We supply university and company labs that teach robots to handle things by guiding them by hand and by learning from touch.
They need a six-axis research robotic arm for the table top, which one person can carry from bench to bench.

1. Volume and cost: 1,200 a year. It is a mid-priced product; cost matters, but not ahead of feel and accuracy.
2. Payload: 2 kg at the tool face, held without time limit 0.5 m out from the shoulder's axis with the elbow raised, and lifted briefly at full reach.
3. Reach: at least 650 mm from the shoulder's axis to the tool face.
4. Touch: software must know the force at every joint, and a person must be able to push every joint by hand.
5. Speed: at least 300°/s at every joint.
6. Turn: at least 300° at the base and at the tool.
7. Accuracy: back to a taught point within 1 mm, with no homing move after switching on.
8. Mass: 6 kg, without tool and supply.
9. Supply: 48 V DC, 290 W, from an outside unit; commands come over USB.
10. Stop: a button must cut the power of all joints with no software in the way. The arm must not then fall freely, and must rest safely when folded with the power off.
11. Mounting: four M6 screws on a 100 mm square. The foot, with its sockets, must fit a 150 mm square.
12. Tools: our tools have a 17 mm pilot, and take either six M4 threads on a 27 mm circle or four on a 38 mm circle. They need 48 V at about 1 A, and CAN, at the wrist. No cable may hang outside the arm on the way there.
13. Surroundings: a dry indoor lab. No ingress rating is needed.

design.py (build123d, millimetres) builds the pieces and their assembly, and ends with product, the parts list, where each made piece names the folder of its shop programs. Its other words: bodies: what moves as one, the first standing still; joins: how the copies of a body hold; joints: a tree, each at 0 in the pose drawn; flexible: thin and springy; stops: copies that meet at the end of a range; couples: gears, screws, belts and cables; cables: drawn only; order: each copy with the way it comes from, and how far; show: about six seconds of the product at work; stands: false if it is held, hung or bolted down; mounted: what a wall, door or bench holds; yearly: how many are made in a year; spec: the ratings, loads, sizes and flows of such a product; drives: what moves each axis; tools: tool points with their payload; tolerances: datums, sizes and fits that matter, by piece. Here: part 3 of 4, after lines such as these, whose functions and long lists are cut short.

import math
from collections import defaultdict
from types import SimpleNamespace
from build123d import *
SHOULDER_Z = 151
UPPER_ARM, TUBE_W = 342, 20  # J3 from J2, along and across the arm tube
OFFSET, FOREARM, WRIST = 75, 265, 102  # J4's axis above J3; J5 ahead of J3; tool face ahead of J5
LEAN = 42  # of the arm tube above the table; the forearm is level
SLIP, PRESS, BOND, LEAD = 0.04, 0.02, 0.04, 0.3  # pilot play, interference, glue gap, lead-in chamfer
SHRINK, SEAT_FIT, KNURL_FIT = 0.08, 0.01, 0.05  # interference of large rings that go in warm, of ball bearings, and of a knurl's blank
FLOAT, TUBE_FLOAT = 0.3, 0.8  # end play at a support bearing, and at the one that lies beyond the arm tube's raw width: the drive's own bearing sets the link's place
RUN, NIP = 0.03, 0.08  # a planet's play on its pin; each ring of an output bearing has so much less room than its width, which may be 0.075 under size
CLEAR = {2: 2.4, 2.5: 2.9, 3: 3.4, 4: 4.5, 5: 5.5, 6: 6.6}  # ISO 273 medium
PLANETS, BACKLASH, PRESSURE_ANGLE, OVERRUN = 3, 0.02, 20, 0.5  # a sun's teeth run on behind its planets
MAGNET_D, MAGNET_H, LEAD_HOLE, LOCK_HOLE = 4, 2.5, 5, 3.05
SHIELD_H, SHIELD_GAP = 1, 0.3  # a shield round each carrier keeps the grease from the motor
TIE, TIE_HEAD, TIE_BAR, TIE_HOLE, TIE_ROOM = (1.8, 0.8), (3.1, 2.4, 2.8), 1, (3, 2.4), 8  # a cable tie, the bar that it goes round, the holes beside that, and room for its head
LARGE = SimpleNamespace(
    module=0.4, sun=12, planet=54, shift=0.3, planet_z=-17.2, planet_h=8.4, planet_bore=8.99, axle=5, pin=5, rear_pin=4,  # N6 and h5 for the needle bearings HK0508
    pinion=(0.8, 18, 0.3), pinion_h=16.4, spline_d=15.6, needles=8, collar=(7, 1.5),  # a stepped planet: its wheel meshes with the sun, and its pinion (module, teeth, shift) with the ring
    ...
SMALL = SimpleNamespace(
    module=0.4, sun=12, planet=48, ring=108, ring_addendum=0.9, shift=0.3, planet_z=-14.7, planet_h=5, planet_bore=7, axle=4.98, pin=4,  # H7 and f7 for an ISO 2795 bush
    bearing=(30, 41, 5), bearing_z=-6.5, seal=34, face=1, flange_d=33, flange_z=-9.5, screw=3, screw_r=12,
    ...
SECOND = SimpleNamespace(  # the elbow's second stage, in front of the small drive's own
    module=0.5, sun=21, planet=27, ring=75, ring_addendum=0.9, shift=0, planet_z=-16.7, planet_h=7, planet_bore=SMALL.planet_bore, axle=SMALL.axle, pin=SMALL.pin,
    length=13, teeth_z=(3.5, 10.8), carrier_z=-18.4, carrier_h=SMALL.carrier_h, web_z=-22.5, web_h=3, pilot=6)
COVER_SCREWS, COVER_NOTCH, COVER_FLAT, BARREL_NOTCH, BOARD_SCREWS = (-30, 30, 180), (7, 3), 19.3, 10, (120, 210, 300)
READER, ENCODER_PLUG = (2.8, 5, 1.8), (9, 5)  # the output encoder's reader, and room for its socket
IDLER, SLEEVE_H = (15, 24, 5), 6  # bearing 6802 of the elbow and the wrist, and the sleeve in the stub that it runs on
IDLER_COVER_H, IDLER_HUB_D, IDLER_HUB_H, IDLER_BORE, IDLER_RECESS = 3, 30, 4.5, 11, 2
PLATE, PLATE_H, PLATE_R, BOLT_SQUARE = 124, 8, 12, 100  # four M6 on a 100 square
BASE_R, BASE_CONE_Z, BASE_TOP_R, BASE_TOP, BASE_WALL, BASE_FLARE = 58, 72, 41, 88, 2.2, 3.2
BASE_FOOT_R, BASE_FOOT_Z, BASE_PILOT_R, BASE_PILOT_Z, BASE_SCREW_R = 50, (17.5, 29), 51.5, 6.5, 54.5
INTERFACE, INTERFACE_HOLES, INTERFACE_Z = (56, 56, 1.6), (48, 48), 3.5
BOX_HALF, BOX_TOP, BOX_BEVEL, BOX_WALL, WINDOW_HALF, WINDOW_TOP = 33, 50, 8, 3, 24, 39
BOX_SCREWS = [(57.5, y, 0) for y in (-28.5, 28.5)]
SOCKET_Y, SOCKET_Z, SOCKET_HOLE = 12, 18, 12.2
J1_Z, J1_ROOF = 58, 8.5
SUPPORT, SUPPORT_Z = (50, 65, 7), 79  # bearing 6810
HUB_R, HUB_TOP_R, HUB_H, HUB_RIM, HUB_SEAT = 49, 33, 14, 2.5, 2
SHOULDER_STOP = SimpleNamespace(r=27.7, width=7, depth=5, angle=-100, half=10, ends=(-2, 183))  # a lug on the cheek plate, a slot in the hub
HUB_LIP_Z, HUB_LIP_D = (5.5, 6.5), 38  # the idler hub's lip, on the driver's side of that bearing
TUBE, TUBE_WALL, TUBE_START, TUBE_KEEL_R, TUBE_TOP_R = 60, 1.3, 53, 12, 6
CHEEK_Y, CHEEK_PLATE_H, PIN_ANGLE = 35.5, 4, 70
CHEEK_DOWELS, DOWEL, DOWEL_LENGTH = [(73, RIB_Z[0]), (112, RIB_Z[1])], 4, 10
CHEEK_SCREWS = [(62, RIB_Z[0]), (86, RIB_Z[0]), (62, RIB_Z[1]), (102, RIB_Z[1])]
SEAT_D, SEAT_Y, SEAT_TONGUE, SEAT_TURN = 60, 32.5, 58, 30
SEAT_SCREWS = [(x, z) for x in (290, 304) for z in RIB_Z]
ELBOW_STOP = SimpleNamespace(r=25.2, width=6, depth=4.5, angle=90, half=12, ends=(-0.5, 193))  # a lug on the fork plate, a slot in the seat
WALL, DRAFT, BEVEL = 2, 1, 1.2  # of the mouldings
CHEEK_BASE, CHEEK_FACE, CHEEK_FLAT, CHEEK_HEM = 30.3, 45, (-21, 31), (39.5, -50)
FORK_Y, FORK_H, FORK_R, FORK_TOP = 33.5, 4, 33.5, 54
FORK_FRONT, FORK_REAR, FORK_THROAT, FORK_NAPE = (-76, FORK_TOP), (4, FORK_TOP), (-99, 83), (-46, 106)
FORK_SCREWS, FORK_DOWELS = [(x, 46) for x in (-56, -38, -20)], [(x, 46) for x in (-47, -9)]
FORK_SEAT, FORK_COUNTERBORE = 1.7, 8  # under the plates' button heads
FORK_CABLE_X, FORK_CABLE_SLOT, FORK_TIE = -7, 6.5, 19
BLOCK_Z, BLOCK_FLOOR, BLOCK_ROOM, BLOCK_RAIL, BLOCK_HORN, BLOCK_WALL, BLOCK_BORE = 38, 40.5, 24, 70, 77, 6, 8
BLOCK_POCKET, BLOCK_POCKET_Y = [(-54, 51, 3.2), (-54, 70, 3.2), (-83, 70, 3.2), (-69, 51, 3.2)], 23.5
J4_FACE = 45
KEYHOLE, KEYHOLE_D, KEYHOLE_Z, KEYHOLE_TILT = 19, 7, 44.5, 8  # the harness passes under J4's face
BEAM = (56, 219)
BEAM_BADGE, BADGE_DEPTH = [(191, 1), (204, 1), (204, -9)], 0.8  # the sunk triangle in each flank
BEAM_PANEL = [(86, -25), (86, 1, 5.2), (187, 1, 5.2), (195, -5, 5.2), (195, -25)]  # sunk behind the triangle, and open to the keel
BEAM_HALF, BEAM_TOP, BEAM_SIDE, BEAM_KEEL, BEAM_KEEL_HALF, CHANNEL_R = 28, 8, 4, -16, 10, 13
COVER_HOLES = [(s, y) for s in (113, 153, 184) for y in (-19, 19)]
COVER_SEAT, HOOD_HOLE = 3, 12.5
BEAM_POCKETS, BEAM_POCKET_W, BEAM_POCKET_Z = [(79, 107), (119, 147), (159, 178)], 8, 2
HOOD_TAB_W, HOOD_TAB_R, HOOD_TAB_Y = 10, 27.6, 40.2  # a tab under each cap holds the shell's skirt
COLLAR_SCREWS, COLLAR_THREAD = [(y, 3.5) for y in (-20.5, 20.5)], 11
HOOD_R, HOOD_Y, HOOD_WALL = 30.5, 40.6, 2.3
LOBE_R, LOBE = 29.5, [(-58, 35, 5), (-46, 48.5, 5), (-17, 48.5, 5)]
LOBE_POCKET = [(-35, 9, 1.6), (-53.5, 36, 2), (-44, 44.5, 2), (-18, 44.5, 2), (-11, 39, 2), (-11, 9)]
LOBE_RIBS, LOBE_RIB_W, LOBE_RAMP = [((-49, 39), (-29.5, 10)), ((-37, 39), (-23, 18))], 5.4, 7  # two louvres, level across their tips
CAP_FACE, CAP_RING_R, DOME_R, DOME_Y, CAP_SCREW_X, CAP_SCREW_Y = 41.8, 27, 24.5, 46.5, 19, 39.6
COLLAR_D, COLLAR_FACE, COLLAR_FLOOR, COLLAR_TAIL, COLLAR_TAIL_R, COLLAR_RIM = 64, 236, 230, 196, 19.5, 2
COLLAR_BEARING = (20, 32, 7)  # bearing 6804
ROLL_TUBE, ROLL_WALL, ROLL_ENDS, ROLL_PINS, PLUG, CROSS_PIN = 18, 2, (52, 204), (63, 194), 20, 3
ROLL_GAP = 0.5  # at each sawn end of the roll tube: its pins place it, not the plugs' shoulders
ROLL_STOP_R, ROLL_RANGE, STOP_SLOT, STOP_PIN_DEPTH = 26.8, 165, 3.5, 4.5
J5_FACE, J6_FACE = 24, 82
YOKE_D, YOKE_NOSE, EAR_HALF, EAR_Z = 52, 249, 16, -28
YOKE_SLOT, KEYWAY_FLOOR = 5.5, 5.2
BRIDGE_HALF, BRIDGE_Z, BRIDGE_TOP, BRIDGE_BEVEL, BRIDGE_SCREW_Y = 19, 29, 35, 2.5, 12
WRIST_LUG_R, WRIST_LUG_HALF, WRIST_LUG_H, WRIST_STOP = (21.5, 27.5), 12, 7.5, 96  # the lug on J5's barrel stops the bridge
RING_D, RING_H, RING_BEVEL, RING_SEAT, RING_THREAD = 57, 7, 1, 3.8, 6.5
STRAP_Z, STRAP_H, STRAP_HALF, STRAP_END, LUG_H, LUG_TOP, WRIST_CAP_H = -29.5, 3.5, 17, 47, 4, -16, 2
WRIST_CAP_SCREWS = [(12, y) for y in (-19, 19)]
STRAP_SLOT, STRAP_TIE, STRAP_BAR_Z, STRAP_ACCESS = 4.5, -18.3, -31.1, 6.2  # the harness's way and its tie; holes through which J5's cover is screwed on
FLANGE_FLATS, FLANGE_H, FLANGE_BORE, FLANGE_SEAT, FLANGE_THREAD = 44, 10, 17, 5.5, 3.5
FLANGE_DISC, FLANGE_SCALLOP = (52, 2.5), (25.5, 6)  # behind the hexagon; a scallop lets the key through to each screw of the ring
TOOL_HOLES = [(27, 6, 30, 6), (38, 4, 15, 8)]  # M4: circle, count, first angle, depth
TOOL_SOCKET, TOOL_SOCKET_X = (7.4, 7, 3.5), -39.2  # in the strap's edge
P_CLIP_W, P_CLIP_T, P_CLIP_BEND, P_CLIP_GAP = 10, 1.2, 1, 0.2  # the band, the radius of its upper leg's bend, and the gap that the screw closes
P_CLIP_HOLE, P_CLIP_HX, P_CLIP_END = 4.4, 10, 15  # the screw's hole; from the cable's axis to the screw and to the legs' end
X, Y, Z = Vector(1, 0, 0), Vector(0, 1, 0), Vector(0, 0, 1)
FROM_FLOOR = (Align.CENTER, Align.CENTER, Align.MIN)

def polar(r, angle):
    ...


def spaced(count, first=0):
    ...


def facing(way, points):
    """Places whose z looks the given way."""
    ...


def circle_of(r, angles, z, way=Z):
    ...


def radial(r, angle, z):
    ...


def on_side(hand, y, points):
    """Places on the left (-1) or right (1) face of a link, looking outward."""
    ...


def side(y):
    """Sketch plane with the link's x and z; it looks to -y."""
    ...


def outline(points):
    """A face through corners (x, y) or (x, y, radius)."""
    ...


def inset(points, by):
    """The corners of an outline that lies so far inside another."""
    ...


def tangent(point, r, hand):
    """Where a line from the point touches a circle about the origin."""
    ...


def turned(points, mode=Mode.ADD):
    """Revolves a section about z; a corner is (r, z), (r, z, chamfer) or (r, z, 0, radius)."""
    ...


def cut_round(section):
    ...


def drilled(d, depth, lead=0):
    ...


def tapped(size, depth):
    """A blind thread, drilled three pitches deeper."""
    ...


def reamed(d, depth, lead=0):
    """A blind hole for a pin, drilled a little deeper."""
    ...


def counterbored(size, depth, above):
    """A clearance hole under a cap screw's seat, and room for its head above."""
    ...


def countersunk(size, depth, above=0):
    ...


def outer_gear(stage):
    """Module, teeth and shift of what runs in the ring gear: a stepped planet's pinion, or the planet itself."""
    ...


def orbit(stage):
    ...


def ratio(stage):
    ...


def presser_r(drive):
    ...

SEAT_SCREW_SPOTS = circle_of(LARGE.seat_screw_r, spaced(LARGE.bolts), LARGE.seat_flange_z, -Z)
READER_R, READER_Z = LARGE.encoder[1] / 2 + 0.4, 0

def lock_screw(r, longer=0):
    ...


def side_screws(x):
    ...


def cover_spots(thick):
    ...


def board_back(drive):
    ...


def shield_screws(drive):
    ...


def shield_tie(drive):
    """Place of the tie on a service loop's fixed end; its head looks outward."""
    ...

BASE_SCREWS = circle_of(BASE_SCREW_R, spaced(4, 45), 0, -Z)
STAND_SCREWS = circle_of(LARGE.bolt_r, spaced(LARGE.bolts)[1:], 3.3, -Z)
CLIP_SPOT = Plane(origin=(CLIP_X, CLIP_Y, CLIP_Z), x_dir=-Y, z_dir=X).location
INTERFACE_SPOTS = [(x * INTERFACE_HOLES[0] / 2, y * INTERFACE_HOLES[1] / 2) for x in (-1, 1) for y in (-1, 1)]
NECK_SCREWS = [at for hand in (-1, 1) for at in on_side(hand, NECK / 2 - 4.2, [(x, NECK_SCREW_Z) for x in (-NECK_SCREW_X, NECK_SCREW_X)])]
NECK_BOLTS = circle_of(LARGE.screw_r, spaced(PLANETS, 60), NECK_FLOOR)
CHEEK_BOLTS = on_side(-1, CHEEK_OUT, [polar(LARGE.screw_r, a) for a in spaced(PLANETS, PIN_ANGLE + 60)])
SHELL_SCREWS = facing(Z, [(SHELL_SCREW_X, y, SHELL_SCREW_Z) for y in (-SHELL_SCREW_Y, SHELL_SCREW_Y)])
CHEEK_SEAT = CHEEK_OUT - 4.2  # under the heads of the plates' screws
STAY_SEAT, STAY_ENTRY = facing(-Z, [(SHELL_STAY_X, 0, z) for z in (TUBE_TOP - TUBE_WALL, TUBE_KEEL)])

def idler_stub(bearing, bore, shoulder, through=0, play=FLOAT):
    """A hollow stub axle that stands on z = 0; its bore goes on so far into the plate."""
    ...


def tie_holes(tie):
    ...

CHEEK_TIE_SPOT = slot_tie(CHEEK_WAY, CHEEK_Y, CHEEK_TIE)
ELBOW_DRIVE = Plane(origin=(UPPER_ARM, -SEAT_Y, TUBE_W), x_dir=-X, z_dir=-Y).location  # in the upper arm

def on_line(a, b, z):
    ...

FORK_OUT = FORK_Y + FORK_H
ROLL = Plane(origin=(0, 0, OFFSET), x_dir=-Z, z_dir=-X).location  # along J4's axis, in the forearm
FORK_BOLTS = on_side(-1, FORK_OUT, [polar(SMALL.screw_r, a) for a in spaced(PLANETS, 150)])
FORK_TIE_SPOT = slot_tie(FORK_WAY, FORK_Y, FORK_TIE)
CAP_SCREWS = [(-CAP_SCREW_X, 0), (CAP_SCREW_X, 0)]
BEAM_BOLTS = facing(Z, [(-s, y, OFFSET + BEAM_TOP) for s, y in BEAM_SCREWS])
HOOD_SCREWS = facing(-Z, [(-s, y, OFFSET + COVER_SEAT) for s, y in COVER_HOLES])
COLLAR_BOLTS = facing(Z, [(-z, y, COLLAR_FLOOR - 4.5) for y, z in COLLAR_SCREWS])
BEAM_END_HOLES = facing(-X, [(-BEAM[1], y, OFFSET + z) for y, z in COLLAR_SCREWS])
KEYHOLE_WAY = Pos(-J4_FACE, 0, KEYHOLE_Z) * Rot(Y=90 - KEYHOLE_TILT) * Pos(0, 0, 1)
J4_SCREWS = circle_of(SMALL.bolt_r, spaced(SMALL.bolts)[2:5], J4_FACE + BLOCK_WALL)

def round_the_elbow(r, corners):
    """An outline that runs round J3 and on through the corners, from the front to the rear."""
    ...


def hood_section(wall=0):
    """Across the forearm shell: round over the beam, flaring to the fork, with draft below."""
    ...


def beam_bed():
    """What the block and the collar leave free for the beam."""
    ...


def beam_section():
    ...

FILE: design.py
def block_profile():
    """The elbow block from the side."""
    front = [on_line(tangent(FORK_FRONT, FORK_R, 1), FORK_FRONT, BLOCK_Z), FORK_FRONT, on_line(FORK_FRONT, FORK_THROAT, BLOCK_HORN)]
    rear = [on_line(FORK_REAR, FORK_NAPE, BLOCK_RAIL), FORK_REAR, on_line(tangent(FORK_REAR, FORK_R, -1), FORK_REAR, BLOCK_Z)]
    wall = [(-J4_FACE - BLOCK_WALL, BLOCK_HORN), (-J4_FACE - BLOCK_WALL, OFFSET + HOOD_R), (-J4_FACE, OFFSET + HOOD_R), (-J4_FACE, BLOCK_RAIL)]
    return [(x + 1, z) for x, z in front] + wall + [(x - 1, z) for x, z in rear]

def make_elbow_block():
    with BuildPart() as block:
        extrude(side(0) * outline(block_profile()), HOOD_Y, both=True)
        extrude(Plane.YZ * hood_section(HOOD_WALL + 0.3), BEAM[1], both=True, mode=Mode.INTERSECT)
        for hand in (-1, 1):  # rebates for the fork plates
            with Locations((0, hand * (FORK_Y + 5), FORK_TOP)):
                Box(2 * BEAM[1], 10, FORK_TOP, align=(Align.CENTER, Align.CENTER, Align.MAX), mode=Mode.SUBTRACT)
            with Locations(on_side(hand, FORK_Y, FORK_SCREWS)):
                tapped(4, 10)
            extrude(side(hand * BLOCK_POCKET_Y) * outline(BLOCK_POCKET), HOOD_Y, dir=Y * hand, mode=Mode.SUBTRACT)
        with Locations(on_side(-1, FORK_Y, FORK_DOWELS)):
            reamed(DOWEL - PRESS, DOWEL_LENGTH - FORK_H)
        extrude(Plane.YZ.offset(-J4_FACE - BLOCK_WALL) * Pos(0, OFFSET) * beam_bed(), BEAM[1], dir=-X, mode=Mode.SUBTRACT)
        with Locations(ROLL * Pos(0, 0, J4_FACE)):  # cradle for J4
            drilled(SMALL.d + 0.1, 2 * J4_FACE)
        with Locations(ROLL * Pos(0, 0, J4_FACE + BLOCK_BORE)):
            drilled(2 * presser_r(SMALL) + 1, BLOCK_BORE)
        with Locations([ROLL * at for at in J4_SCREWS]):
            drilled(CLEAR[3], BLOCK_WALL)
        with BuildSketch(Plane.XY.offset(BLOCK_FLOOR)):  # room for the harness
            with Locations((-J4_FACE, 0)):
                RectangleRounded(J4_FACE + 4, 2 * BLOCK_ROOM, 6.5, align=(Align.MIN, Align.CENTER))
        extrude(amount=OFFSET, mode=Mode.SUBTRACT)
        with BuildSketch(Plane.XY.offset(BLOCK_FLOOR)):
            with Locations((-J4_FACE - (BLOCK_WALL + KEYHOLE) / 2, 0)):
                SlotOverall(BLOCK_ROOM, KEYHOLE - BLOCK_WALL, rotation=90)
        extrude(amount=OFFSET - BLOCK_FLOOR, mode=Mode.SUBTRACT)
        with Locations(KEYHOLE_WAY):
            drilled(KEYHOLE_D, BLOCK_WALL + 2.5)
        with BuildSketch(side(FORK_Y)):
            with Locations((FORK_CABLE_X, BLOCK_Z)):
                SlotCenterToCenter(14, FORK_CABLE_SLOT, rotation=90)
        extrude(amount=FORK_Y - BLOCK_ROOM + 2, mode=Mode.SUBTRACT)
        with Locations([at * Pos(0, 0, -BEAM_TOP) for at in BEAM_BOLTS]):
            drilled(CLEAR[4] + 0.5, 8)
        with Locations([at * Pos(0, 0, -BEAM_TOP - 8) for at in BEAM_BOLTS]):
            tapped(4, 10.2)
    return block.part


def beam_flank(hand):
    """The beam's slanted side, looking outward, with x along the beam."""
    rise = Vector(0, hand * (BEAM_HALF - BEAM_KEEL_HALF), BEAM_SIDE - BEAM_KEEL).normalized()
    return Plane(origin=Vector(0, hand * BEAM_HALF, OFFSET + BEAM_SIDE) - rise * 4, x_dir=-X, z_dir=X.cross(rise) * -hand)


def make_forearm_beam():
    with BuildPart() as beam:
        extrude(Plane.YZ.offset(-BEAM[0]) * Pos(0, OFFSET) * beam_section(), BEAM[1] - BEAM[0], dir=-X)
        with Locations(BEAM_BOLTS):
            drilled(CLEAR[4], BEAM_TOP - BEAM_KEEL)
        with Locations(HOOD_SCREWS):
            counterbored(3, BEAM_TOP - COVER_SEAT, COVER_SEAT - BEAM_KEEL)
        with Locations(BEAM_END_HOLES):
            tapped(4, COLLAR_THREAD)
        for hand in (-1, 1):
            extrude(beam_flank(hand) * outline([(s, hand * z, 1.6) for s, z in BEAM_BADGE]), -BADGE_DEPTH, mode=Mode.SUBTRACT)
            extrude(beam_flank(hand) * outline([(s, hand * z, *r) for s, z, *r in BEAM_PANEL]), -BADGE_DEPTH, mode=Mode.SUBTRACT)
        with BuildSketch(Plane.XY.offset(OFFSET + BEAM_POCKET_Z)):
            for start, end in BEAM_POCKETS:
                with Locations([(-(start + end) / 2, y) for _, y in COVER_HOLES[:2]]):
                    RectangleRounded(end - start, BEAM_POCKET_W, 3.2)
        extrude(amount=BEAM_TOP, mode=Mode.SUBTRACT)
        with BuildSketch(Plane.XY.offset(OFFSET)):  # the harness comes up here
            with Locations((-BEAM[0], 0)):
                SlotCenterToCenter(30, 7)
        extrude(amount=BEAM_KEEL, mode=Mode.SUBTRACT)
    return beam.part


def hood_profile():
    """The forearm shell from the side."""
    edge, top = OFFSET + BEAM_TOP + 0.1, OFFSET + HOOD_R + 1
    with BuildSketch() as profile:
        add(round_the_elbow(FORK_R, [(*FORK_FRONT, 25), (*on_line(FORK_FRONT, FORK_THROAT, edge), 8), (0.1 - BEAM[1], edge), (0.5 - BEAM[1], top), on_line(FORK_REAR, FORK_NAPE, top), (*FORK_REAR, 25)]))
    return profile.sketch


def hood_window(play=0):
    return round_the_elbow(LOBE_R + play, inset([tangent(LOBE[0], LOBE_R, 1), *LOBE, tangent(LOBE[-1], LOBE_R, -1)], -play)[1:-1])


def hood_tab(reach, play=0):
    half = HOOD_TAB_W / 2 + play
    return outline([(-half, -reach), (half, -reach), (half, -LOBE_R - 1), (-half, -LOBE_R - 1)])


def cap_notch():
    """Room for the shell's tab in the right cap's rim."""
    return extrude(side(FORK_OUT) * hood_tab(HOOD_TAB_R - 2, 0.5), FORK_OUT - HOOD_TAB_Y - 0.2, taper=3 * DRAFT, mode=Mode.PRIVATE)


def make_forearm_shell():
    with BuildPart() as shell:
        extrude(Plane.YZ * hood_section(), BEAM[1] + 1, both=True)
        extrude(Plane.YZ * hood_section(HOOD_WALL), BEAM[1] + 1, both=True, mode=Mode.SUBTRACT)
        extrude(side(0) * hood_profile(), HOOD_Y + 5, both=True, mode=Mode.INTERSECT)
        for hand in (-1, 1):
            extrude(side(hand * FORK_Y) * (hood_window(0.2) - hood_tab(HOOD_TAB_R)), 10, dir=Y * hand, mode=Mode.SUBTRACT)
            extrude(side(hand * HOOD_TAB_Y) * hood_window(0.2), 10, dir=Y * hand, mode=Mode.SUBTRACT)
        with BuildPart(mode=Mode.PRIVATE) as bosses:
            with Locations([(-s, y, OFFSET + BEAM_TOP) for s, y in COVER_HOLES]):
                Cone(2.8, 3.1, 18, align=FROM_FLOOR)
            extrude(Plane.YZ * hood_section(HOOD_WALL / 2), BEAM[1], both=True, mode=Mode.INTERSECT)
        add(bosses.part)
        with Locations(facing(-Z, [(-s, y, OFFSET + BEAM_TOP) for s, y in COVER_HOLES])):
            cut_round([(1.2, 0), (1.1, -HOOD_HOLE)])
    return shell.part


def cap_dome(wall=0):
    """The elbow cap's ring and dome about z, or the room under them."""
    with BuildPart() as dome:
        with BuildSketch(Plane.XZ):
            with BuildLine():
                if wall:
                    foot = (DOME_R - 1, CAP_FACE - 1.5)
                    Polyline((0, DOME_Y - wall), (0, FORK_OUT + 1), (DOME_R, FORK_OUT + 1), foot)
                else:
                    foot = (DOME_R, CAP_FACE + 0.5)
                    Polyline((0, DOME_Y), (0, CAP_FACE - 1), (CAP_RING_R + 1, CAP_FACE - 1), (CAP_RING_R + 0.8, CAP_FACE), (CAP_RING_R - 0.5, CAP_FACE + 1.3), (DOME_R + 0.5, CAP_FACE + 1.3), foot)
                TangentArc((0, DOME_Y - wall), foot, tangent=(1, 0))
            make_face()
        revolve(axis=Axis.Z)
    return dome.part


def lobe_pocket(wall=0):
    with BuildSketch() as pocket:
        add(outline(inset(LOBE_POCKET, -wall)))
        Circle(LOBE_R + 3.5 - wall, mode=Mode.SUBTRACT)
    return pocket.sketch


def elbow_cap():
    floor = FORK_OUT + 1.4
    with BuildPart() as cap:
        extrude(side(FORK_OUT) * hood_window(), FORK_OUT - CAP_FACE, taper=3 * DRAFT)
        with Locations(facing(Y, [(0, 0, 0)])):
            add(cap_dome())
        extrude(side(floor) * lobe_pocket(), floor - CAP_FACE, mode=Mode.SUBTRACT)
        for tip, root in LOBE_RIBS:
            with BuildPart():
                extrude(side(floor) * outline([(x + k * LOBE_RIB_W / 2, z) for (x, z), k in ((tip, -1), (root, -1), (root, 1), (tip, 1))]), floor - CAP_FACE + 0.5, taper=5)
                split(bisect_by=Plane((0, floor, tip[1] - 0.5), z_dir=(0, -LOBE_RAMP, floor - CAP_FACE)))
        with Locations(facing(Y, [(0, 0, 0)])):
            add(cap_dome(1.8), mode=Mode.SUBTRACT)
            cut_round([(LOBE_R - WALL - 0.2, CAP_FACE - WALL), (LOBE_R - WALL, FORK_OUT)])
        with BuildPart(mode=Mode.PRIVATE) as bosses:
            with Locations(on_side(1, FORK_OUT, CAP_SCREWS)):
                Cone(3.7, 4, DOME_Y - FORK_OUT, align=FROM_FLOOR)
            revolve(outline([(0, FORK_OUT), (DOME_R, FORK_OUT), (DOME_R, CAP_FACE - 0.3), (DOME_R / 2, DOME_Y - 1.7), (0, DOME_Y - 1.7)]), Axis.Y, mode=Mode.INTERSECT)
        add(bosses.part)
        with Locations(on_side(1, CAP_SCREW_Y, CAP_SCREWS)):
            cut_round([(2.7, 7), (2.45, 0), (CLEAR[2.5] / 2, 0), (CLEAR[2.5] / 2, -3)])
        add(cap_notch(), mode=Mode.SUBTRACT)
    return cap.part


def make_right_elbow_cap():
    return elbow_cap()


def make_left_elbow_cap():
    with BuildPart() as cap:
        add(elbow_cap())
        mirror(about=Plane.XZ, mode=Mode.REPLACE)
    return cap.part


def make_collar():
    r, seat, floor = COLLAR_D / 2, (COLLAR_BEARING[1] - SEAT_FIT) / 2, COLLAR_FLOOR - COLLAR_BEARING[2]
    panel = on_line((COLLAR_TAIL_R, COLLAR_TAIL), (HOOD_R, BEAM[1]), COLLAR_TAIL + 10)  # the cone is sunk from here on
    with BuildPart() as collar:
        turned([(seat - 2, COLLAR_TAIL), (COLLAR_TAIL_R, COLLAR_TAIL), panel, (panel[0], panel[1] + 1), (HOOD_R - 0.5, BEAM[1]), (HOOD_R, BEAM[1]), (r, BEAM[1] + 5, 0, 12), (r, COLLAR_FACE, 0.5), (r - COLLAR_RIM, COLLAR_FACE),
                (r - COLLAR_RIM, COLLAR_FLOOR), (seat, COLLAR_FLOOR, LEAD), (seat, floor), (seat - 2, floor)])
        extrude(Plane.XY.offset(BEAM[1]) * Rot(Z=90) * beam_bed(), COLLAR_TAIL - BEAM[1], dir=Z, mode=Mode.SUBTRACT)
        with Locations((-BEAM_SIDE, 0, BEAM[1])):
            Box(COLLAR_D, COLLAR_D, COLLAR_D, align=(Align.MAX, Align.CENTER, Align.MAX), mode=Mode.SUBTRACT)
        with Locations(COLLAR_BOLTS):
            counterbored(4, COLLAR_FLOOR - BEAM[1], 4.5)
        with BuildSketch(Plane.XY.offset(COLLAR_FLOOR)):  # J4's stop pin runs here
            SlotArc(Edge.make_three_point_arc(*(polar(ROLL_STOP_R, a) for a in (-ROLL_RANGE - 3, 0, ROLL_RANGE + 3))), CROSS_PIN + 0.4)
        extrude(amount=-STOP_SLOT, mode=Mode.SUBTRACT)
    return collar.part


def cross_spot(s):
    return radial(ROLL_TUBE / 2, 0, s)[0]


def cross_hole(s, tight=PRESS):
    with Locations(cross_spot(s)):
        drilled(CROSS_PIN - tight, ROLL_TUBE)


def make_roll_coupling():
    face, r, plug = J4_FACE + SMALL.face, presser_r(SMALL), ROLL_TUBE / 2 - ROLL_WALL - 0.05
    with BuildPart() as coupling:
        turned([(0, face), (r, face, LEAD), (r, ROLL_ENDS[0], LEAD), (plug, ROLL_ENDS[0]), (plug, ROLL_ENDS[0] + PLUG, 0.8), (0, ROLL_ENDS[0] + PLUG)])
        with Locations(circle_of(orbit(SMALL), spaced(PLANETS), face, -Z)):
            drilled(SMALL.pin, ROLL_ENDS[0] - face, LEAD)
        with Locations(circle_of(SMALL.screw_r, spaced(PLANETS, 60), ROLL_ENDS[0])):
            drilled(CLEAR[3], ROLL_ENDS[0] - face)
        cross_hole(ROLL_PINS[0])
    return coupling.part


def make_roll_tube():
    with BuildPart() as tube:
        with BuildSketch(Plane.XY.offset(ROLL_ENDS[0] + ROLL_GAP)):
            Circle(ROLL_TUBE / 2)
            Circle(ROLL_TUBE / 2 - ROLL_WALL, mode=Mode.SUBTRACT)
        extrude(amount=ROLL_ENDS[1] - ROLL_ENDS[0] - 2 * ROLL_GAP)
        for s in ROLL_PINS:
            cross_hole(s, 0)
    return tube.part


# ---- Wrist ----
J5_ON_ROLL = ROLL.inverse() * Pos(-FOREARM, 0, OFFSET + J5_FACE)
YOKE_BACK = COLLAR_FLOOR + 1
SADDLE_SCREWS = side_screws(FOREARM - YOKE_BACK)
EAR_SCREWS = circle_of(SMALL.bolt_r, COVER_SCREWS[:2], EAR_Z - J5_FACE, -Z)
J6_DRIVE = Plane(origin=(-J6_FACE, 0, 0), x_dir=-Z, z_dir=-X).location  # in the wrist
BRIDGE_BOLTS = circle_of(SMALL.screw_r, spaced(PLANETS, 60), J5_FACE + SMALL.face + 6)
BRIDGE_SCREWS = facing(Z, [(-J6_FACE - RING_H / 2, y, BRIDGE_Z + 2.5) for y in (-BRIDGE_SCREW_Y, BRIDGE_SCREW_Y)])
RING_TOP_HOLES = [J6_DRIVE.inverse() * at * Pos(0, 0, -2.5) for at in BRIDGE_SCREWS]
WRIST_CAP_HOLES = facing(-Z, [(*p, 0) for p in WRIST_CAP_SCREWS])
FLANGE_SIDE_HOLE = radial(FLANGE_FLATS / 2, -60, WRIST - J6_FACE - FLANGE_H / 2)
STRAP_TIE_SPOT = Pos(STRAP_TIE, 0, STRAP_BAR_Z)
LUG_SCREWS = circle_of(SMALL.bolt_r, COVER_SCREWS[:2], -SMALL.length - SMALL.cover_h - LUG_H, -Z)


def make_wrist_yoke():
    plug, journal, disc = ROLL_TUBE / 2 - ROLL_WALL - 0.05, COLLAR_BEARING[0] / 2, COLLAR_D / 2 - COLLAR_RIM - 0.6
    heel, face = COLLAR_FLOOR - COLLAR_BEARING[2] - 1, COLLAR_FACE + 0.5
    with BuildPart() as yoke:
        turned([(0, ROLL_ENDS[1] - PLUG), (plug, ROLL_ENDS[1] - PLUG, 0.8), (plug, ROLL_ENDS[1]), (ROLL_TUBE / 2, ROLL_ENDS[1]), (ROLL_TUBE / 2, heel), (journal, heel, 0.5),
                (journal, COLLAR_FLOOR + FLOAT), (journal + 1.8, COLLAR_FLOOR + FLOAT), (journal + 1.8, YOKE_BACK), (disc, YOKE_BACK), (disc, face), (0, face)])
        with BuildSketch(Plane.XY.offset(face)):
            Circle(YOKE_D / 2)
            Rectangle(-EAR_Z, 2 * EAR_HALF, align=(Align.MIN, Align.CENTER))
        extrude(amount=YOKE_NOSE - face)
        with BuildSketch(Plane.XY.offset(face)):  # the ear's corners clear the collar
            Circle(COLLAR_D)
            Circle(disc, mode=Mode.SUBTRACT)
        extrude(amount=1, mode=Mode.SUBTRACT)
        with Locations(J5_ON_ROLL * Pos(0, 0, 10)):  # saddle for J5
            drilled(SMALL.d + SLIP, SMALL.length + IDLER_COVER_H + 10)
        with Locations([J5_ON_ROLL * at for at in SADDLE_SCREWS]):
            countersunk(3, 10)
        with Locations([J5_ON_ROLL * at for at in EAR_SCREWS]):
            countersunk(2.5, 6)
        with BuildSketch(Plane.YZ.offset(KEYWAY_FLOOR)):  # the harness passes under the bearing
            with Locations((0, (ROLL_ENDS[1] + 1.8 + YOKE_BACK) / 2)):
                SlotOverall(YOKE_BACK - ROLL_ENDS[1] - 2.2, YOKE_SLOT + 0.1, rotation=90)
        extrude(amount=10, mode=Mode.SUBTRACT)
        with BuildSketch(Plane.XY.offset(YOKE_BACK - 4)):
            with Locations((13.5, 0)):
                SlotOverall(16, YOKE_SLOT)
        extrude(amount=12, mode=Mode.SUBTRACT)
        with Locations(facing(-Z, [(ROLL_STOP_R, 0, YOKE_BACK)])):
            reamed(CROSS_PIN - PRESS, STOP_PIN_DEPTH)
        cross_hole(ROLL_PINS[1])
    return yoke.part


def make_wrist_bridge():
    foot, front = J5_FACE + SMALL.face, -J6_FACE - RING_H
    with BuildPart() as bridge:
        with BuildSketch(Plane.XY.offset(BRIDGE_Z)):
            add(outline([(front, -BRIDGE_HALF), (8, -BRIDGE_HALF), (18, -9), (18, 9), (8, BRIDGE_HALF), (front, BRIDGE_HALF)]))
        extrude(amount=BRIDGE_TOP - BRIDGE_Z)
        chamfer(bridge.edges().group_by(Axis.Z)[-1], BRIDGE_BEVEL)
        with Locations((0, 0, foot)):
            Cylinder(presser_r(SMALL), BRIDGE_Z - foot, align=FROM_FLOOR)
        with Locations(circle_of(orbit(SMALL), spaced(PLANETS), foot, -Z)):
            reamed(SMALL.pin, 3, LEAD)
        with BuildSketch(Plane.XY.offset(BRIDGE_Z)):
            with Locations((-J6_FACE / 2 - 9, 0)):
                RectangleRounded(J6_FACE - 26, 2 * BRIDGE_HALF - 12, 6)
        extrude(amount=3, mode=Mode.SUBTRACT)
        with Locations(BRIDGE_BOLTS, BRIDGE_SCREWS):
            counterbored(3, 6, 5)
    return bridge.part


def make_front_ring():
    with BuildPart() as ring:
        with BuildSketch() as face:
            Circle(RING_D / 2)
            Rectangle(BRIDGE_Z, 2 * BRIDGE_HALF, align=(Align.MAX, Align.CENTER))
            fillet(face.vertices().filter_by(lambda v: -RING_D / 2 < v.X < 0), 2)
        extrude(amount=RING_H)
        chamfer(ring.edges().group_by(Axis.Z)[-1].sort_by(Axis.X)[1:], RING_BEVEL)
        with Locations((0, 0, RING_H)):
            drilled(2 * presser_r(SMALL) + 1, RING_H)
        with Locations(circle_of(SMALL.bolt_r, spaced(SMALL.bolts), RING_SEAT)):
            counterbored(3, RING_SEAT, RING_H)
        with Locations(RING_TOP_HOLES):
            tapped(3, RING_THREAD)
    return ring.part


def strap_outline():
    with BuildSketch() as face:
        Circle(SMALL.d / 2)
        add(outline([(0, -STRAP_HALF), (0, STRAP_HALF), (-STRAP_END, STRAP_HALF, 4), (-STRAP_END, -STRAP_HALF, 4)]))
        fillet(face.vertices().filter_by(lambda v: -SMALL.d / 2 < v.X < 0), 8)
    return face.sketch


def make_wrist_strap():
    back, bottom = SMALL.length + SMALL.cover_h - J6_FACE, STRAP_Z - STRAP_H
    with BuildPart() as strap:
        extrude(Plane.XY.offset(bottom) * strap_outline(), STRAP_H, dir=Z)
        with Locations((0, 0, STRAP_Z)):
            idler_stub(IDLER, IDLER_BORE, J5_FACE - SMALL.length - IDLER_COVER_H - IDLER_HUB_H - STRAP_Z, STRAP_H)
        with Locations((back + LUG_H / 2, 0, STRAP_Z)):
            Box(LUG_H, 2 * STRAP_HALF, LUG_TOP - STRAP_Z, align=FROM_FLOOR)
        with Locations([J6_DRIVE * at for at in LUG_SCREWS]):
            countersunk(2.5, LUG_H)
        with BuildSketch(Plane.XY.offset(bottom)):  # way for the harness
            for ends in ((-1, STRAP_TIE + STRAP_SLOT), (STRAP_TIE - STRAP_SLOT, 6 - STRAP_END)):
                SlotArc(Edge.make_line(*((x, 0) for x in ends)), STRAP_SLOT)
            with Locations((TOOL_SOCKET_X, 0)):
                Rectangle(TOOL_SOCKET[0] + 0.2, STRAP_HALF, align=(Align.CENTER, Align.MIN))
        extrude(amount=STRAP_H + 1, mode=Mode.SUBTRACT)
        with Locations((STRAP_TIE, 0, STRAP_Z)):  # the harness is tied to the bar between these wells
            drilled(TIE_ROOM + 1, STRAP_Z - STRAP_BAR_Z)
        with Locations((STRAP_TIE, 0, STRAP_BAR_Z - TIE_BAR)):
            drilled(TIE_ROOM + 1, STRAP_BAR_Z - TIE_BAR - bottom)
        tie_holes(STRAP_TIE_SPOT)
        with Locations(circle_of(SMALL.bolt_r, COVER_SCREWS, STRAP_Z)):
            drilled(STRAP_ACCESS, STRAP_H)
        with Locations([(*p, STRAP_Z) for p in WRIST_CAP_SCREWS]):
            drilled(2.5, STRAP_H)
    return strap.part


def make_wrist_cap():
    with BuildPart() as cap:
        extrude(strap_outline(), WRIST_CAP_H, dir=Z)
        with Locations(WRIST_CAP_HOLES):
            countersunk(2.5, WRIST_CAP_H)
    return cap.part


def make_tool_flange():
    face, neck = WRIST - J6_FACE, presser_r(SMALL)
    front, back = face - FLANGE_H, face - FLANGE_H - FLANGE_DISC[1]
    with BuildPart() as flange:
        with BuildSketch(Plane.XY.offset(face)) as hexagon:
            RegularPolygon(FLANGE_FLATS / 2, 6, major_radius=False, rotation=30)
            fillet(hexagon.vertices(), 3)
        extrude(amount=-FLANGE_H)
        chamfer(flange.edges().group_by(Axis.Z)[-1], 0.8)
        turned([(0, SMALL.face), (neck, SMALL.face, LEAD), (neck, back), (FLANGE_DISC[0] / 2, back), (FLANGE_DISC[0] / 2, front), (0, front)])
        with Locations(circle_of(FLANGE_SCALLOP[0], spaced(SMALL.bolts), front)):
            drilled(FLANGE_SCALLOP[1], FLANGE_DISC[1])
        with Locations((0, 0, face)):
            drilled(FLANGE_BORE, face - SMALL.face - FLANGE_SEAT, 0.5)
            drilled(CLEAR[5], face)
        for circle, count, first, depth in TOOL_HOLES:
            with Locations(circle_of(circle / 2, spaced(count, first), face)):
                tapped(4, depth)
        with Locations(circle_of(orbit(SMALL), spaced(PLANETS), SMALL.face, -Z)):
            reamed(SMALL.pin, 3, LEAD)
        with Locations(FLANGE_SIDE_HOLE):
            tapped(3, FLANGE_THREAD)
    return flange.part


# ---- Where the links and drives stand ----
UPPER = Pos(0, 0, SHOULDER_Z) * Rot(Y=-LEAN)
FORE = Pos((UPPER * Pos(UPPER_ARM, 0, TUBE_W)).position)
AXIS = FORE * ROLL
HAND = FORE * Pos(-FOREARM, 0, OFFSET)
DRIVE = {
    "J1": Pos(0, 0, J1_Z),
    "J2": Plane(origin=(0, -LARGE.length / 2, SHOULDER_Z), x_dir=-Z, z_dir=-Y).location,
    "J3": UPPER * ELBOW_DRIVE * Rot(Z=SEAT_TURN),
    "J4": AXIS * Pos(0, 0, J4_FACE),
    "J5": HAND * Pos(0, 0, J5_FACE),
    "J6": HAND * J6_DRIVE,
}
J3_MOTOR = DRIVE["J3"] * Pos(0, 0, -SECOND.length)
J3_COVER, J5_COVER = (frame * Pos(0, 0, -SMALL.length) for frame in (J3_MOTOR, DRIVE["J5"]))
LINKS = ["base", "shoulder", "upper arm", "forearm", "yoke", "wrist", "flange"]
ORIGIN = Location()

# ---- The order of assembly: each step places copies, and says which body has them and the way they come ----
# Screws in metal go in with medium thread locker, and the gears are packed with grease; neither is drawn
places, bodies, joins, order = defaultdict(list), {link: [] for link in LINKS}, [], []
joints, couples, drives = [], [], []


def way_in(at, way):
    return [round(v, 6) for v in (at * Pos(way)).position - at.position]


def place(piece, at, body):
    places[piece].append(at)
    bodies.setdefault(body, []).append(f"{piece}-{len(places[piece])}")
    return bodies[body][-1]


def bring(steps, names, at, way, travel):
    steps.append({"put": names, "from": way_in(at, way), "travel": travel} if steps else {"put": names})


def put(steps, piece, at, body, way=Z, travel=40, join=None):
    name = place(piece, at, body)
    bring(steps, [name], at, way, travel)
    if join:
        joins.append([name, *join])
    return name


def fasten(steps, piece, frame, spots, body, travel=25, way=Z, join=None):
    """Screws or pins that all go in along their own axes."""
    names = [place(piece, frame * at, body) for at in spots]
    bring(steps, names, frame * spots[0], way, travel)
    joins.extend([name, *join] for name in names if join)
    return names


def put_bearing(steps, kind, at, outer_body, inner_body, way, travel=25):
    rings = [place(f"{kind} outer ring", at, outer_body), place(f"{kind} inner ring", at, inner_body)]
    bring(steps, rings, at, way, travel)
    return rings


def seat_bearing(rings, housing, shaft, join="press"):
    joins.extend([[rings[0], housing, join], [rings[1], shaft, join]])


def put_support(steps, kind, at, body, housing, shaft):
    """A support bearing is pressed on at the bench, by its inner ring and up to the shoulder. Its outer ring later slides into the housing
    on a medium retaining compound, which keeps it from creeping once the link is screwed tight, and lets go when warmed."""
    outer, inner = put_bearing(steps, kind, at, LINKS[LINKS.index(body) - 1], body, -Z)
    joins.extend([[outer, housing, "glue"], [inner, shaft, "press"]])


def put_group(steps, name, built, at, way, travel):
    order.append({"group": name, "steps": built})
    bring(steps, ["@" + name], at, way, travel)


def put_lined(steps, piece, frame, body, sleeve, at, way, bearing, seat, housing):
    """An idler plate, with a sleeve in its stub that keeps the harness from chafing, and its bearing."""
    built = []
    plate = put(built, piece, frame, body)
    put_support(built, bearing, seat, body, housing, plate)
    put(built, sleeve, at, body, join=[plate, "glue"])
    put_group(steps, piece.lower(), built, frame, way, 40)
    return plate


def tie_down(steps, at, body, to):
    """A cable tie on the harness, once that is threaded and plugged."""
    steps.append({"put": [place("Cable tie", at, body)], "in_place": "tied"})
    joins.append([*steps[-1]["put"], to, "tie"])


def hinge(name, on, moves, at, axis, **more):
    joints.append({"name": name, "type": "hinge", "on": on, "moves": moves, "at": [round(v, 4) for v in at.position], "axis": axis, **more})


def sun_angle(stage, carrier):
    return carrier * ratio(stage) + 180 / stage.sun * (stage.planet % 2 == 0)


def put_planets(steps, name, stage, pieces, frame, carrier, body, follows, axis, ring):
    """Three planets in mesh, on the pins of a carrier that stands at this angle. Each has had its bearings pressed in on the bench, on a mandrel that sizes them and sets their depth."""
    planets, pace = [], -stage.ring / outer_gear(stage)[1]
    for k, angle in enumerate(spaced(PLANETS, carrier), 1):
        at, own, built = frame * Pos(*polar(orbit(stage), angle), stage.planet_z) * Rot(Z=angle * (1 + pace)), f"{name} planet {k}", []
        gear = put(built, pieces[0], at, own)
        for z, way in (((LARGE.pinion_h / 2 - LARGE.needles, -Z), (LARGE.pinion_h / 2, Z)) if stage is LARGE else ((0, Z),)):
            put(built, pieces[1], at * Pos(0, 0, z), own, way, 20, [gear, "press"])
        planets.append(put(built, "Large planet", at, own, -Z, 20, [gear, "glue"]) if stage is LARGE else gear)
        put_group(steps, own, built, frame, -Z, 60)
        hinge(own, body, own, at, axis)
        couples.append({"follows": own, "drive": follows, "ratio": pace, "between": [gear, ring], "planet": True})
    return planets


def put_pins(steps, piece, frame, stage, body, into):
    """Planet pins are pressed in from the rear, up to their shoulders."""
    return fasten(steps, piece, frame, [Pos(*polar(orbit(stage), a)) for a in spaced(PLANETS)], body, 45, -Z, [into, "press"])


def output_group(name, drive, pin, ring, frame, fixed, turning):
    """Output flange with its pins, encoder ring, crossed roller bearing and presser ring."""
    steps, size = [], "Large" if drive is LARGE else "Small"
    flange = put(steps, f"{size} output flange", frame, turning)
    pins = put_pins(steps, pin, frame, drive, turning, flange)
    put(steps, f"{size} encoder ring", frame * Pos(0, 0, drive.encoder_z), turning, -Z, 45, [flange, "glue"])
    rings = put_bearing(steps, f"{size} roller bearing", frame * Pos(0, 0, drive.bearing_z - NIP / 2), fixed, turning, Z)
    put(steps, ring, frame, turning, Z, 25, [flange, "glue"])
    return steps, flange, pins, rings


def put_driver(steps, drive, piece, frame, body, screw, shield=None):
    """Where a service loop winds behind the driver, a shield goes under the same screws."""
    put(steps, piece, frame * Pos(0, 0, board_back(drive)), body, -Z)
    if shield:
        shield = put(steps, shield, frame, body, -Z)
    fasten(steps, screw, frame, shield_screws(drive) if shield else circle_of(drive.board_screw_r, BOARD_SCREWS, board_back(drive), -Z), body)
    return shield

def large_drive(name, front, carrier, axis):
    """Builds J1 or J2 into its housing, from the output to the driver."""
    frame, (fixed, turning), rotor, steps = DRIVE[name], LINKS[int(name[1]) - 1:][:2], f"{name} rotor", []
    spin, turn = frame * Rot(Z=sun_angle(LARGE, carrier)), frame * Rot(Z=carrier)
    housing = put(steps, front, frame, fixed)
    built, flange, pins, rings = output_group(name, LARGE, "Large planet pin", f"{name} presser ring", turn, fixed, turning)
    put_group(steps, f"{name} output", built, frame, -Z, 70)
    seat_bearing(rings, housing, flange, "glue")
    built = []
    seat = put(built, "Stator seat", frame, fixed)
    ring = put(built, "Large ring gear", frame * Pos(0, 0, LARGE.ring_z), fixed, -Z, join=[seat, "press"])
    put(built, "Encoder reader", frame * Rot(Z=LARGE.lead_angle) * Pos(READER_R + 0.1, 0, READER_Z + READER[2]), fixed, join=[seat, "glue"])
    put_group(steps, f"{name} stator seat", built, frame, -Z, 70)
    fasten(steps, "Countersunk screw M3x8", frame, SEAT_SCREW_SPOTS, fixed)
    planets = put_planets(steps, name, LARGE, ("Planet pinion", "Needle bearing"), frame, carrier, turning, name, axis, ring)
    sun = put(steps, "Large sun shaft", spin, rotor, -Z)  # it stands on an anvil, through the hollow output flange, until its rear bearing is on
    cage = put(steps, "Large rear carrier", turn * Pos(0, 0, LARGE.carrier_z), turning, -Z)
    joins.extend([pin, cage, "press"] for pin in pins)
    put(steps, "Large grease shield", frame * Pos(0, 0, LARGE.shield_z), fixed, -Z, join=[seat, "glue"])
    seat_bearing(put_bearing(steps, "Bearing 685", frame * Pos(0, 0, LARGE.carrier_z), turning, rotor, -Z), cage, sun)
    stator = put(steps, "Large stator", frame * Pos(0, 0, LARGE.stack_z), fixed, -Z, join=[seat, "glue"])
    built = []
    hub = put(built, "Large rotor hub", spin, rotor, join=[sun, "press"])
    magnets = put(built, "Large rotor", spin * Pos(0, 0, LARGE.rotor_z), rotor, join=[hub, "glue"])
    put_group(steps, f"{name} bell", built, frame, -Z, 50)
    if name == "J2":
        drum = put(steps, "Shoulder drum", frame, fixed, -Z, 60)
        fasten(steps, "Cap screw M3x8", frame, circle_of(LARGE.bolt_r, spaced(LARGE.bolts), HUB_SEAT), fixed)
        put(steps, "Drum skin", frame, fixed, -Z, 60, [drum, "glue"])
    outer, inner = put_bearing(steps, "Bearing 684", frame * Pos(0, 0, LARGE.rear_bearing_z), fixed, rotor, -Z)
    joins.append([inner, sun, "press"])
    put(steps, "Rear plate", frame, fixed, -Z, 30, [outer, "glue"])
    put(steps, "Encoder magnet", spin * Pos(0, 0, LARGE.shaft[-1][1] - MAGNET_H), rotor, -Z, join=[sun, "glue"])
    shield = put_driver(steps, LARGE, "Large driver board", frame, fixed, *(("Button screw M2.5x8", "Large board shield") if name == "J2" else ("Button screw M2.5x6",)))
    hinge(rotor, fixed, rotor, frame, axis)
    couples.append({"follows": rotor, "drive": name, "ratio": ratio(LARGE), "between": [sun, planets[0]], "planet": True})
    drives.append({"joint": name, "by": [stator, magnets], "rated": 22, "peak": 40, "speed": 1200, "brake": False})
    return steps, flange, shield


def small_drive(name, housing_piece, housing_at, carrier, axis):
    """Builds J3, J4, J5 or J6 into its housing, and leaves it open for the harness; J3 has two stages."""
    frame, (fixed, turning), rotor, steps, twice = DRIVE[name], LINKS[int(name[1]) - 1:][:2], f"{name} rotor", [], name == "J3"
    housing = put(steps, housing_piece, housing_at, fixed)
    built, flange, pins, rings = output_group(name, SMALL, "Second planet pin" if twice else "Small planet pin", "Small presser ring", frame * Rot(Z=carrier), fixed, turning)
    put_group(steps, f"{name} output", built, frame, -Z, 75)
    seat_bearing(rings, housing, flange, "glue")
    behind = SMALL.bearing_z - SMALL.washer_h
    washer = put(steps, "Clamp washer", frame * Pos(0, 0, behind), fixed, -Z, 60, [rings[0], "glue"])
    put(steps, "Encoder reader", frame * Pos(SMALL.encoder[1] / 2 + 0.5, 0, behind), fixed, -Z, 60, [washer, "glue"])
    body, follows = turning, name
    if twice:
        ring = put(steps, "Second ring gear", frame * Pos(0, 0, behind - SECOND.length), fixed, -Z, 60, [housing, "press"])
        planets = put_planets(steps, f"{name} second", SECOND, ("Second planet", "Bush 5x7x7"), frame, carrier, turning, name, axis, ring)
        cage = put(steps, "Small rear carrier", frame * Rot(Z=carrier) * Pos(0, 0, SECOND.carrier_z), turning, -Z, 60)
        joins.extend([pin, cage, "press"] for pin in pins)
        frame, carrier, body, follows, built = J3_MOTOR, sun_angle(SECOND, carrier), f"{name} web", f"{name} web", []
        sun = put(built, "Second sun", DRIVE[name] * Rot(Z=carrier), body)
        web = put(built, "Second web", DRIVE[name] * Rot(Z=carrier) * Pos(0, 0, SECOND.web_z), body, -Z, join=[sun, "glue"])
        pins = put_pins(built, "Web pin", frame * Rot(Z=carrier), SMALL, body, web)
        put_group(steps, f"{name} web", built, frame, -Z, 65)
        hinge(body, fixed, body, frame, axis)
        couples.append({"follows": body, "drive": name, "ratio": ratio(SECOND), "between": [sun, planets[0]], "planet": True})
    ring = put(steps, "Small ring gear", frame * Pos(0, 0, SMALL.ring_z), fixed, -Z, 50, [housing, "press"])
    planets = put_planets(steps, name, SMALL, ("Small planet", "Bush 5x7x5"), frame, carrier, body, follows, axis, ring)
    cage = put(steps, "Small rear carrier", frame * Rot(Z=carrier) * Pos(0, 0, SMALL.carrier_z), body, -Z, 50)
    joins.extend([pin, cage, "press"] for pin in pins)
    put(steps, "Small grease shield", frame * Pos(0, 0, SMALL.ring_z - SHIELD_H), fixed, -Z, 50, [ring, "glue"])
    spin, motor, built = frame * Rot(Z=sun_angle(SMALL, carrier)), [], []
    cup = put(motor, "Stator cup", frame, fixed, join=[housing, "glue"])  # a medium retaining compound, which lets go when warmed
    sun = put(built, "Small sun shaft", spin, rotor)
    hub = put(built, "Small rotor hub", spin, rotor, -Z, join=[sun, "press"])
    magnets = put(built, "Small rotor", spin * Pos(0, 0, SMALL.rotor_z), rotor, -Z, join=[hub, "glue"])
    seat_bearing(put_bearing(motor, "Bearing 684", frame * Pos(0, 0, SMALL.cup_z), fixed, rotor, Z), cup, sun)
    seat_bearing(put_bearing(motor, "Bearing 624", frame * Pos(0, 0, SMALL.stack_z + SMALL.stack - SMALL.front_bearing[2]), fixed, rotor, Z), cup, sun)
    stator = put(motor, "Small stator", frame * Pos(0, 0, SMALL.stack_z), fixed, join=[cup, "glue"])
    put_group(motor, f"{name} bell", built, frame, Z, 30)
    put(motor, "Encoder magnet", spin * Pos(0, 0, SMALL.shaft[-1][1] - MAGNET_H), rotor, -Z, join=[sun, "glue"])
    board = "Tool driver board" if name == "J6" else "Small driver board"
    shield = put_driver(motor, SMALL, board, frame, fixed, *(("Cap screw M2x6", "Small board shield") if name in ("J3", "J5") else ("Cap screw M2x5",)))
    put_group(steps, f"{name} motor", motor, frame, -Z, 60)
    fasten(steps, "Set screw M3x6", frame, lock_screw(SMALL.d / 2 - 0.3), fixed, join=[housing, "glue"])
    hinge(rotor, fixed, rotor, frame, axis)
    couples.append({"follows": rotor, "drive": follows, "ratio": ratio(SMALL), "between": [sun, planets[0]], "planet": True})
    drives.append({"joint": name, "by": [stator, magnets], "brake": False, **({"rated": 12, "peak": 27, "speed": 400} if twice else {"rated": 3, "peak": 7, "speed": 1430})})
    return steps, shield


def put_end_cover(steps, frame, body, screws):
    put(steps, "End cover", frame * Pos(0, 0, -SMALL.length), body, -Z)
    fasten(steps, "Countersunk screw M2.5x8", frame * Pos(0, 0, -SMALL.length), cover_spots(SMALL.cover_h)[-screws:], body)


def idler_seat(cover):
    """Place of the bearing in an idler cover, looking outward."""
    return cover * Pos(0, 0, IDLER[2] - IDLER_COVER_H - IDLER_HUB_H - FLOAT) * Rot(X=180)


# Ranges are measured from the pose as drawn; J2 and J3 read zero when the arm is folded.
UP, LEFT, RIGHT, AHEAD = [0, 0, 1], [0, -1, 0], [0, 1, 0], [-1, 0, 0]
hinge("J1", "base", "shoulder", Pos(0, 0, BASE_TOP), UP, range=[-165, 165])
hinge("J2", "shoulder", "upper arm", UPPER, LEFT, range=[-LEAN, 180 - LEAN])
hinge("J3", "upper arm", "forearm", FORE, RIGHT, range=[-LEAN, 190 - LEAN])
hinge("J4", "forearm", "yoke", DRIVE["J4"], AHEAD, range=[-ROLL_RANGE, ROLL_RANGE])
hinge("J5", "yoke", "wrist", HAND, UP, range=[-95, 95])
hinge("J6", "wrist", "flange", DRIVE["J6"], AHEAD, range=[-165, 165])
stops = [{"joint": joint, "at": end, "between": pair} for joint, ends, pair in (
    ("J2", [end - LEAN for end in SHOULDER_STOP.ends], ["Drive cheek plate-1", "Drive hub-1"]),
    ("J3", [end - LEAN for end in ELBOW_STOP.ends], ["Drive fork plate-1", "Elbow seat-1"]),
    ("J5", [-WRIST_STOP, WRIST_STOP], ["Wrist bridge-1", "J5 housing-1"])) for end in ends]

# Base
main = []
put(main, "Base plate", ORIGIN, "base")
put(main, "Interface board", Pos(0, 0, INTERFACE_Z), "base")
fasten(main, "Button screw M2.5x5", ORIGIN, [Pos(*p, INTERFACE_Z + INTERFACE[2]) for p in INTERFACE_SPOTS], "base")
put(main, "J1 stand", Pos(0, 0, BASE_PILOT_Z), "base")
built = []
put(built, "Connector box", ORIGIN, "base")
for kind, at in zip(("Host", "Supply"), facing(X, [(PLATE / 2 - BOX_WALL, y, SOCKET_Z) for y in (-SOCKET_Y, SOCKET_Y)])):
    shell, insert, pins = (place(f"{kind} socket {part}", at, "base") for part in ("shell", "insert", "pins"))
    bring(built, [shell, insert, pins], at, -Z, 30)
    joins.extend([[insert, shell, "glue"], [pins, insert, "glue"]])  # the socket is bought in one piece
    put(built, f"{kind} socket nut", at * Pos(0, 0, BOX_WALL - 2), "base", travel=25)
put_group(main, "connector box", built, ORIGIN, X, 40)  # its leads are plugged from above, while the board lies open
fasten(main, "Countersunk screw M3x14", ORIGIN, facing(-Z, BOX_SCREWS), "base")
built, flange, _ = large_drive("J1", "J1 housing", 0, UP)
put(built, "Stop arm", DRIVE["J1"], "shoulder", join=[flange, "glue"])
put(built, "Cable clip", CLIP_SPOT, "base", travel=15)  # with the harness in it, which is coiled tight on the stop arm while the drum goes over
fasten(built, "Button screw M4x8", CLIP_SPOT, [Pos(P_CLIP_HX, 0, 2 * P_CLIP_T + P_CLIP_GAP)], "base")
put_group(main, "J1 drive", built, ORIGIN, Z, 60)
drum = put(main, "Base drum", ORIGIN, "base", travel=90)
fasten(main, "Countersunk screw M3x14", ORIGIN, BASE_SCREWS, "base")

# Shoulder
main.append({"put": [place("Cable guard", ORIGIN, "shoulder")], "in_place": "threaded"})
joins.append(["Cable guard-1", "Shoulder drum-1", "press"])
built = []
neck = put(built, "Neck", ORIGIN, "shoulder")
put_support(built, "Bearing 6810", Pos(0, 0, SUPPORT_Z + FLOAT), "shoulder", drum, neck)
put_group(main, "neck", built, ORIGIN, Z, 40)
put(main, "Bright ring", Pos(0, 0, SUPPORT_Z + SUPPORT[2]), "base", join=[drum, "press"])
fasten(main, "Cap screw M4x12", ORIGIN, NECK_BOLTS, "shoulder", 40)
fasten(main, "Cap screw M3x30", ORIGIN, STAND_SCREWS, "base", 40)  # last, when the neck has lined up both of J1's bearings
built, _, shield = large_drive("J2", "Drive hub", LEAN + PIN_ANGLE + 90, LEFT)
put_group(main, "J2 drive", built, ORIGIN, Z, 30)
joins.append(["Shoulder drum-1", neck, "press"])
fasten(main, "Cap screw M4x12", ORIGIN, NECK_SCREWS[:2], "shoulder")
fasten(main, "Cap screw M4x12", ORIGIN, NECK_SCREWS[2:], "shoulder")
tie_down(main, DRIVE["J2"] * shield_tie(LARGE), "shoulder", shield)  # both of J2's sockets are plugged now
IDLER_HUB = DRIVE["J2"] * Pos(0, 0, -LARGE.length) * Rot(X=180)
hub = put(main, "Idler hub", IDLER_HUB, "shoulder", travel=30)
fasten(main, "Cap screw M3x20", IDLER_HUB, circle_of(LARGE.bolt_r, spaced(LARGE.bolts)[1:], HUB_SEAT), "shoulder", 35)

# Upper arm
arm = []
put(arm, "Arm tube", UPPER, "upper arm")
built, shield = small_drive("J3", "Elbow seat", UPPER * ELBOW_DRIVE, 90 - (180 + SEAT_TURN + LEAN), RIGHT)
put_group(arm, "J3 drive", built, UPPER, X, 60)
for hand in (-1, 1):
    fasten(arm, "Countersunk screw M4x14", UPPER, on_side(hand, TUBE / 2, SEAT_SCREWS), "upper arm")
put(arm, "Arm shell", UPPER, "upper arm", travel=60)
fasten(arm, "Button screw M3x10", UPPER, SHELL_SCREWS, "upper arm", 15)
fasten(arm, "Tapping screw 2.2x6.5", UPPER, [STAY_SEAT], "upper arm", 70)
built = []
plate = put(built, "Drive cheek plate", UPPER, "upper arm")
fasten(built, "Pin 4x10", UPPER, on_side(1, -TUBE / 2 - DOWEL_LENGTH / 2, CHEEK_DOWELS), "upper arm", join=[plate, "press"])
put_group(arm, "drive cheek plate", built, UPPER, -Y, 40)
fasten(arm, "Cap screw M4x12", UPPER, on_side(-1, CHEEK_SEAT, CHEEK_SCREWS), "upper arm")
put_group(main, "upper arm", arm, UPPER, -Y, 110)
fasten(main, "Countersunk screw M4x12", UPPER, CHEEK_BOLTS, "upper arm")
plate = put_lined(main, "Idler cheek plate", UPPER, "upper arm", "Wide cable sleeve", UPPER * facing(-Y, [(0, CHEEK_Y, 0)])[0], Y,
                  "Bearing 6806", IDLER_HUB * Pos(0, 0, HUB_LIP_Z[1] + TUBE_FLOAT), hub)
fasten(main, "Cap screw M4x12", UPPER, on_side(1, CHEEK_SEAT, CHEEK_SCREWS), "upper arm")
tie_down(main, UPPER * CHEEK_TIE_SPOT, "upper arm", plate)
tie_down(main, J3_MOTOR * shield_tie(SMALL), "upper arm", shield)  # both of J3's sockets are plugged now
put(main, "Idler cover", J3_COVER, "upper arm", -Z)
fasten(main, "Countersunk screw M2.5x8", J3_COVER, cover_spots(IDLER_COVER_H), "upper arm")
for hand, piece in ((-1, "Left cheek cover"), (1, "Right cheek cover")):
    put(main, piece, UPPER, "upper arm", Y * hand)
    fasten(main, "Countersunk screw M3x8", UPPER, on_side(hand, CHEEK_FACE - 1.2, [(0, 0)]), "upper arm")

# Wrist: J6 is wired and shut first, and then J5's cover goes on with it, screwed through the holes in the strap
wrist, shield = small_drive("J5", "J5 housing", DRIVE["J5"], 0, UP)
tie_down(wrist, DRIVE["J5"] * shield_tie(SMALL), "yoke", shield)
built, _ = small_drive("J6", "Small housing", DRIVE["J6"], 0, AHEAD)
put_end_cover(built, DRIVE["J6"], "wrist", 1)
strap = put_lined(built, "Wrist strap", HAND, "wrist", "Cable sleeve", HAND * Pos(0, 0, STRAP_Z), X, "Bearing 6802", idler_seat(J5_COVER), "Idler cover-2")
fasten(built, "Countersunk screw M2.5x12", DRIVE["J6"], LUG_SCREWS, "wrist")
put(built, "Front ring", DRIVE["J6"], "wrist")
fasten(built, "Cap screw M3x10", DRIVE["J6"], circle_of(SMALL.bolt_r, spaced(SMALL.bolts), RING_SEAT), "wrist")
tie_down(built, HAND * STRAP_TIE_SPOT, "wrist", strap)
put(built, "Idler cover", J5_COVER, "yoke")
put_group(wrist, "J6 drive", built, HAND, -Z, 70)
fasten(wrist, "Countersunk screw M2.5x8", J5_COVER, cover_spots(IDLER_COVER_H)[2:], "yoke")
put(wrist, "Wrist bridge", HAND, "wrist")
fasten(wrist, "Cap screw M3x12", HAND, BRIDGE_BOLTS, "wrist")
fasten(wrist, "Cap screw M3x8", HAND, BRIDGE_SCREWS, "wrist")

# Yoke
yoke = []
head = put(yoke, "Wrist yoke", AXIS, "yoke")
fasten(yoke, "Pin 3x8", AXIS, facing(-Z, [(ROLL_STOP_R, 0, YOKE_BACK + STOP_PIN_DEPTH)]), "yoke", join=[head, "press"])
put_group(yoke, "wrist", wrist, HAND, -X, 40)
fasten(yoke, "Countersunk screw M3x12", DRIVE["J5"], SADDLE_SCREWS, "yoke")
fasten(yoke, "Countersunk screw M2.5x12", DRIVE["J5"], EAR_SCREWS, "yoke")
put(yoke, "Roll tube", AXIS, "yoke", -Z, join=[head, "glue"])
ROLL_PIN_SPOTS = facing(-X, [(ROLL_TUBE / 2, 0, s) for s in ROLL_PINS])
fasten(yoke, "Pin 3x18", AXIS, ROLL_PIN_SPOTS[1:], "yoke", join=[head, "press"])

# Forearm
forearm = []
block = put(forearm, "Elbow block", FORE, "forearm")
put(forearm, "Narrow cable sleeve", FORE * KEYHOLE_WAY * Pos(0, 0, -BLOCK_WALL - 0.3), "forearm", travel=60, join=[block, "glue"])
built, _ = small_drive("J4", "Small housing", DRIVE["J4"], 0, AHEAD)
coupling = put(built, "Roll coupling", AXIS, "yoke")
fasten(built, "Cap screw M3x12", AXIS, circle_of(SMALL.screw_r, spaced(PLANETS, 60), ROLL_ENDS[0]), "yoke")
put_group(forearm, "J4 drive", built, FORE, X, 90)
fasten(forearm, "Cap screw M3x12", AXIS, J4_SCREWS, "forearm")
put(forearm, "Forearm beam", FORE, "forearm", -X, 60)
fasten(forearm, "Cap screw M4x25", FORE, BEAM_BOLTS, "forearm", 35)
collar = put(forearm, "Collar", AXIS, "forearm")
fasten(forearm, "Cap screw M4x16", AXIS, COLLAR_BOLTS, "forearm", 30)
seat_bearing(put_bearing(forearm, "Bearing 6804", AXIS * Pos(0, 0, COLLAR_FLOOR - COLLAR_BEARING[2]), "forearm", "yoke", Z), collar, head)
put_group(forearm, "yoke", yoke, AXIS, Z, 200)
fasten(forearm, "Pin 3x18", AXIS, ROLL_PIN_SPOTS[:1], "yoke", join=[coupling, "press"])
fasten(forearm, "Pin 4x10", FORE, on_side(-1, FORK_OUT - DOWEL_LENGTH, FORK_DOWELS), "forearm", join=[block, "press"])
put(forearm, "Drive fork plate", FORE, "forearm", -Y)
fasten(forearm, "Button screw M4x10", FORE, on_side(-1, FORK_Y + FORK_SEAT, FORK_SCREWS), "forearm")
put_group(main, "forearm", forearm, FORE, -Y, 100)
fasten(main, "Countersunk screw M3x10", FORE, FORK_BOLTS, "forearm")
plate = put_lined(main, "Idler fork plate", FORE, "forearm", "Cable sleeve", FORE * facing(-Y, [(0, FORK_Y + 0.5, 0)])[0], Y, "Bearing 6802", idler_seat(J3_COVER), "Idler cover-1")
fasten(main, "Button screw M4x10", FORE, on_side(1, FORK_Y + FORK_SEAT, FORK_SCREWS), "forearm")
tie_down(main, FORE * FORK_TIE_SPOT, "forearm", plate)
put_end_cover(main, DRIVE["J4"], "forearm", 3)  # both of J4's sockets are plugged now
put(main, "Forearm shell", FORE, "forearm", travel=150)
fasten(main, "Tapping screw 2.9x13", FORE, HOOD_SCREWS, "forearm", 45)
for hand, piece in ((-1, "Left elbow cap"), (1, "Right elbow cap")):
    put(main, piece, FORE, "forearm", Y * hand)
    fasten(main, "Cap screw M2.5x6", FORE, on_side(hand, CAP_SCREW_Y, CAP_SCREWS), "forearm")

# Wrist cap and flange
WRIST_CAP = HAND * Pos(0, 0, STRAP_Z - STRAP_H - WRIST_CAP_H)
built = []
cap = put(built, "Wrist cap", WRIST_CAP, "wrist")
put(built, "Tool socket", WRIST_CAP * Pos(TOOL_SOCKET_X, STRAP_HALF, WRIST_CAP_H), "wrist", join=[cap, "glue"])
put_group(main, "wrist cap", built, HAND, -Z, 40)
fasten(main, "Countersunk screw M2.5x5", WRIST_CAP, WRIST_CAP_HOLES, "wrist")
put(main, "Tool flange", DRIVE["J6"], "flange")
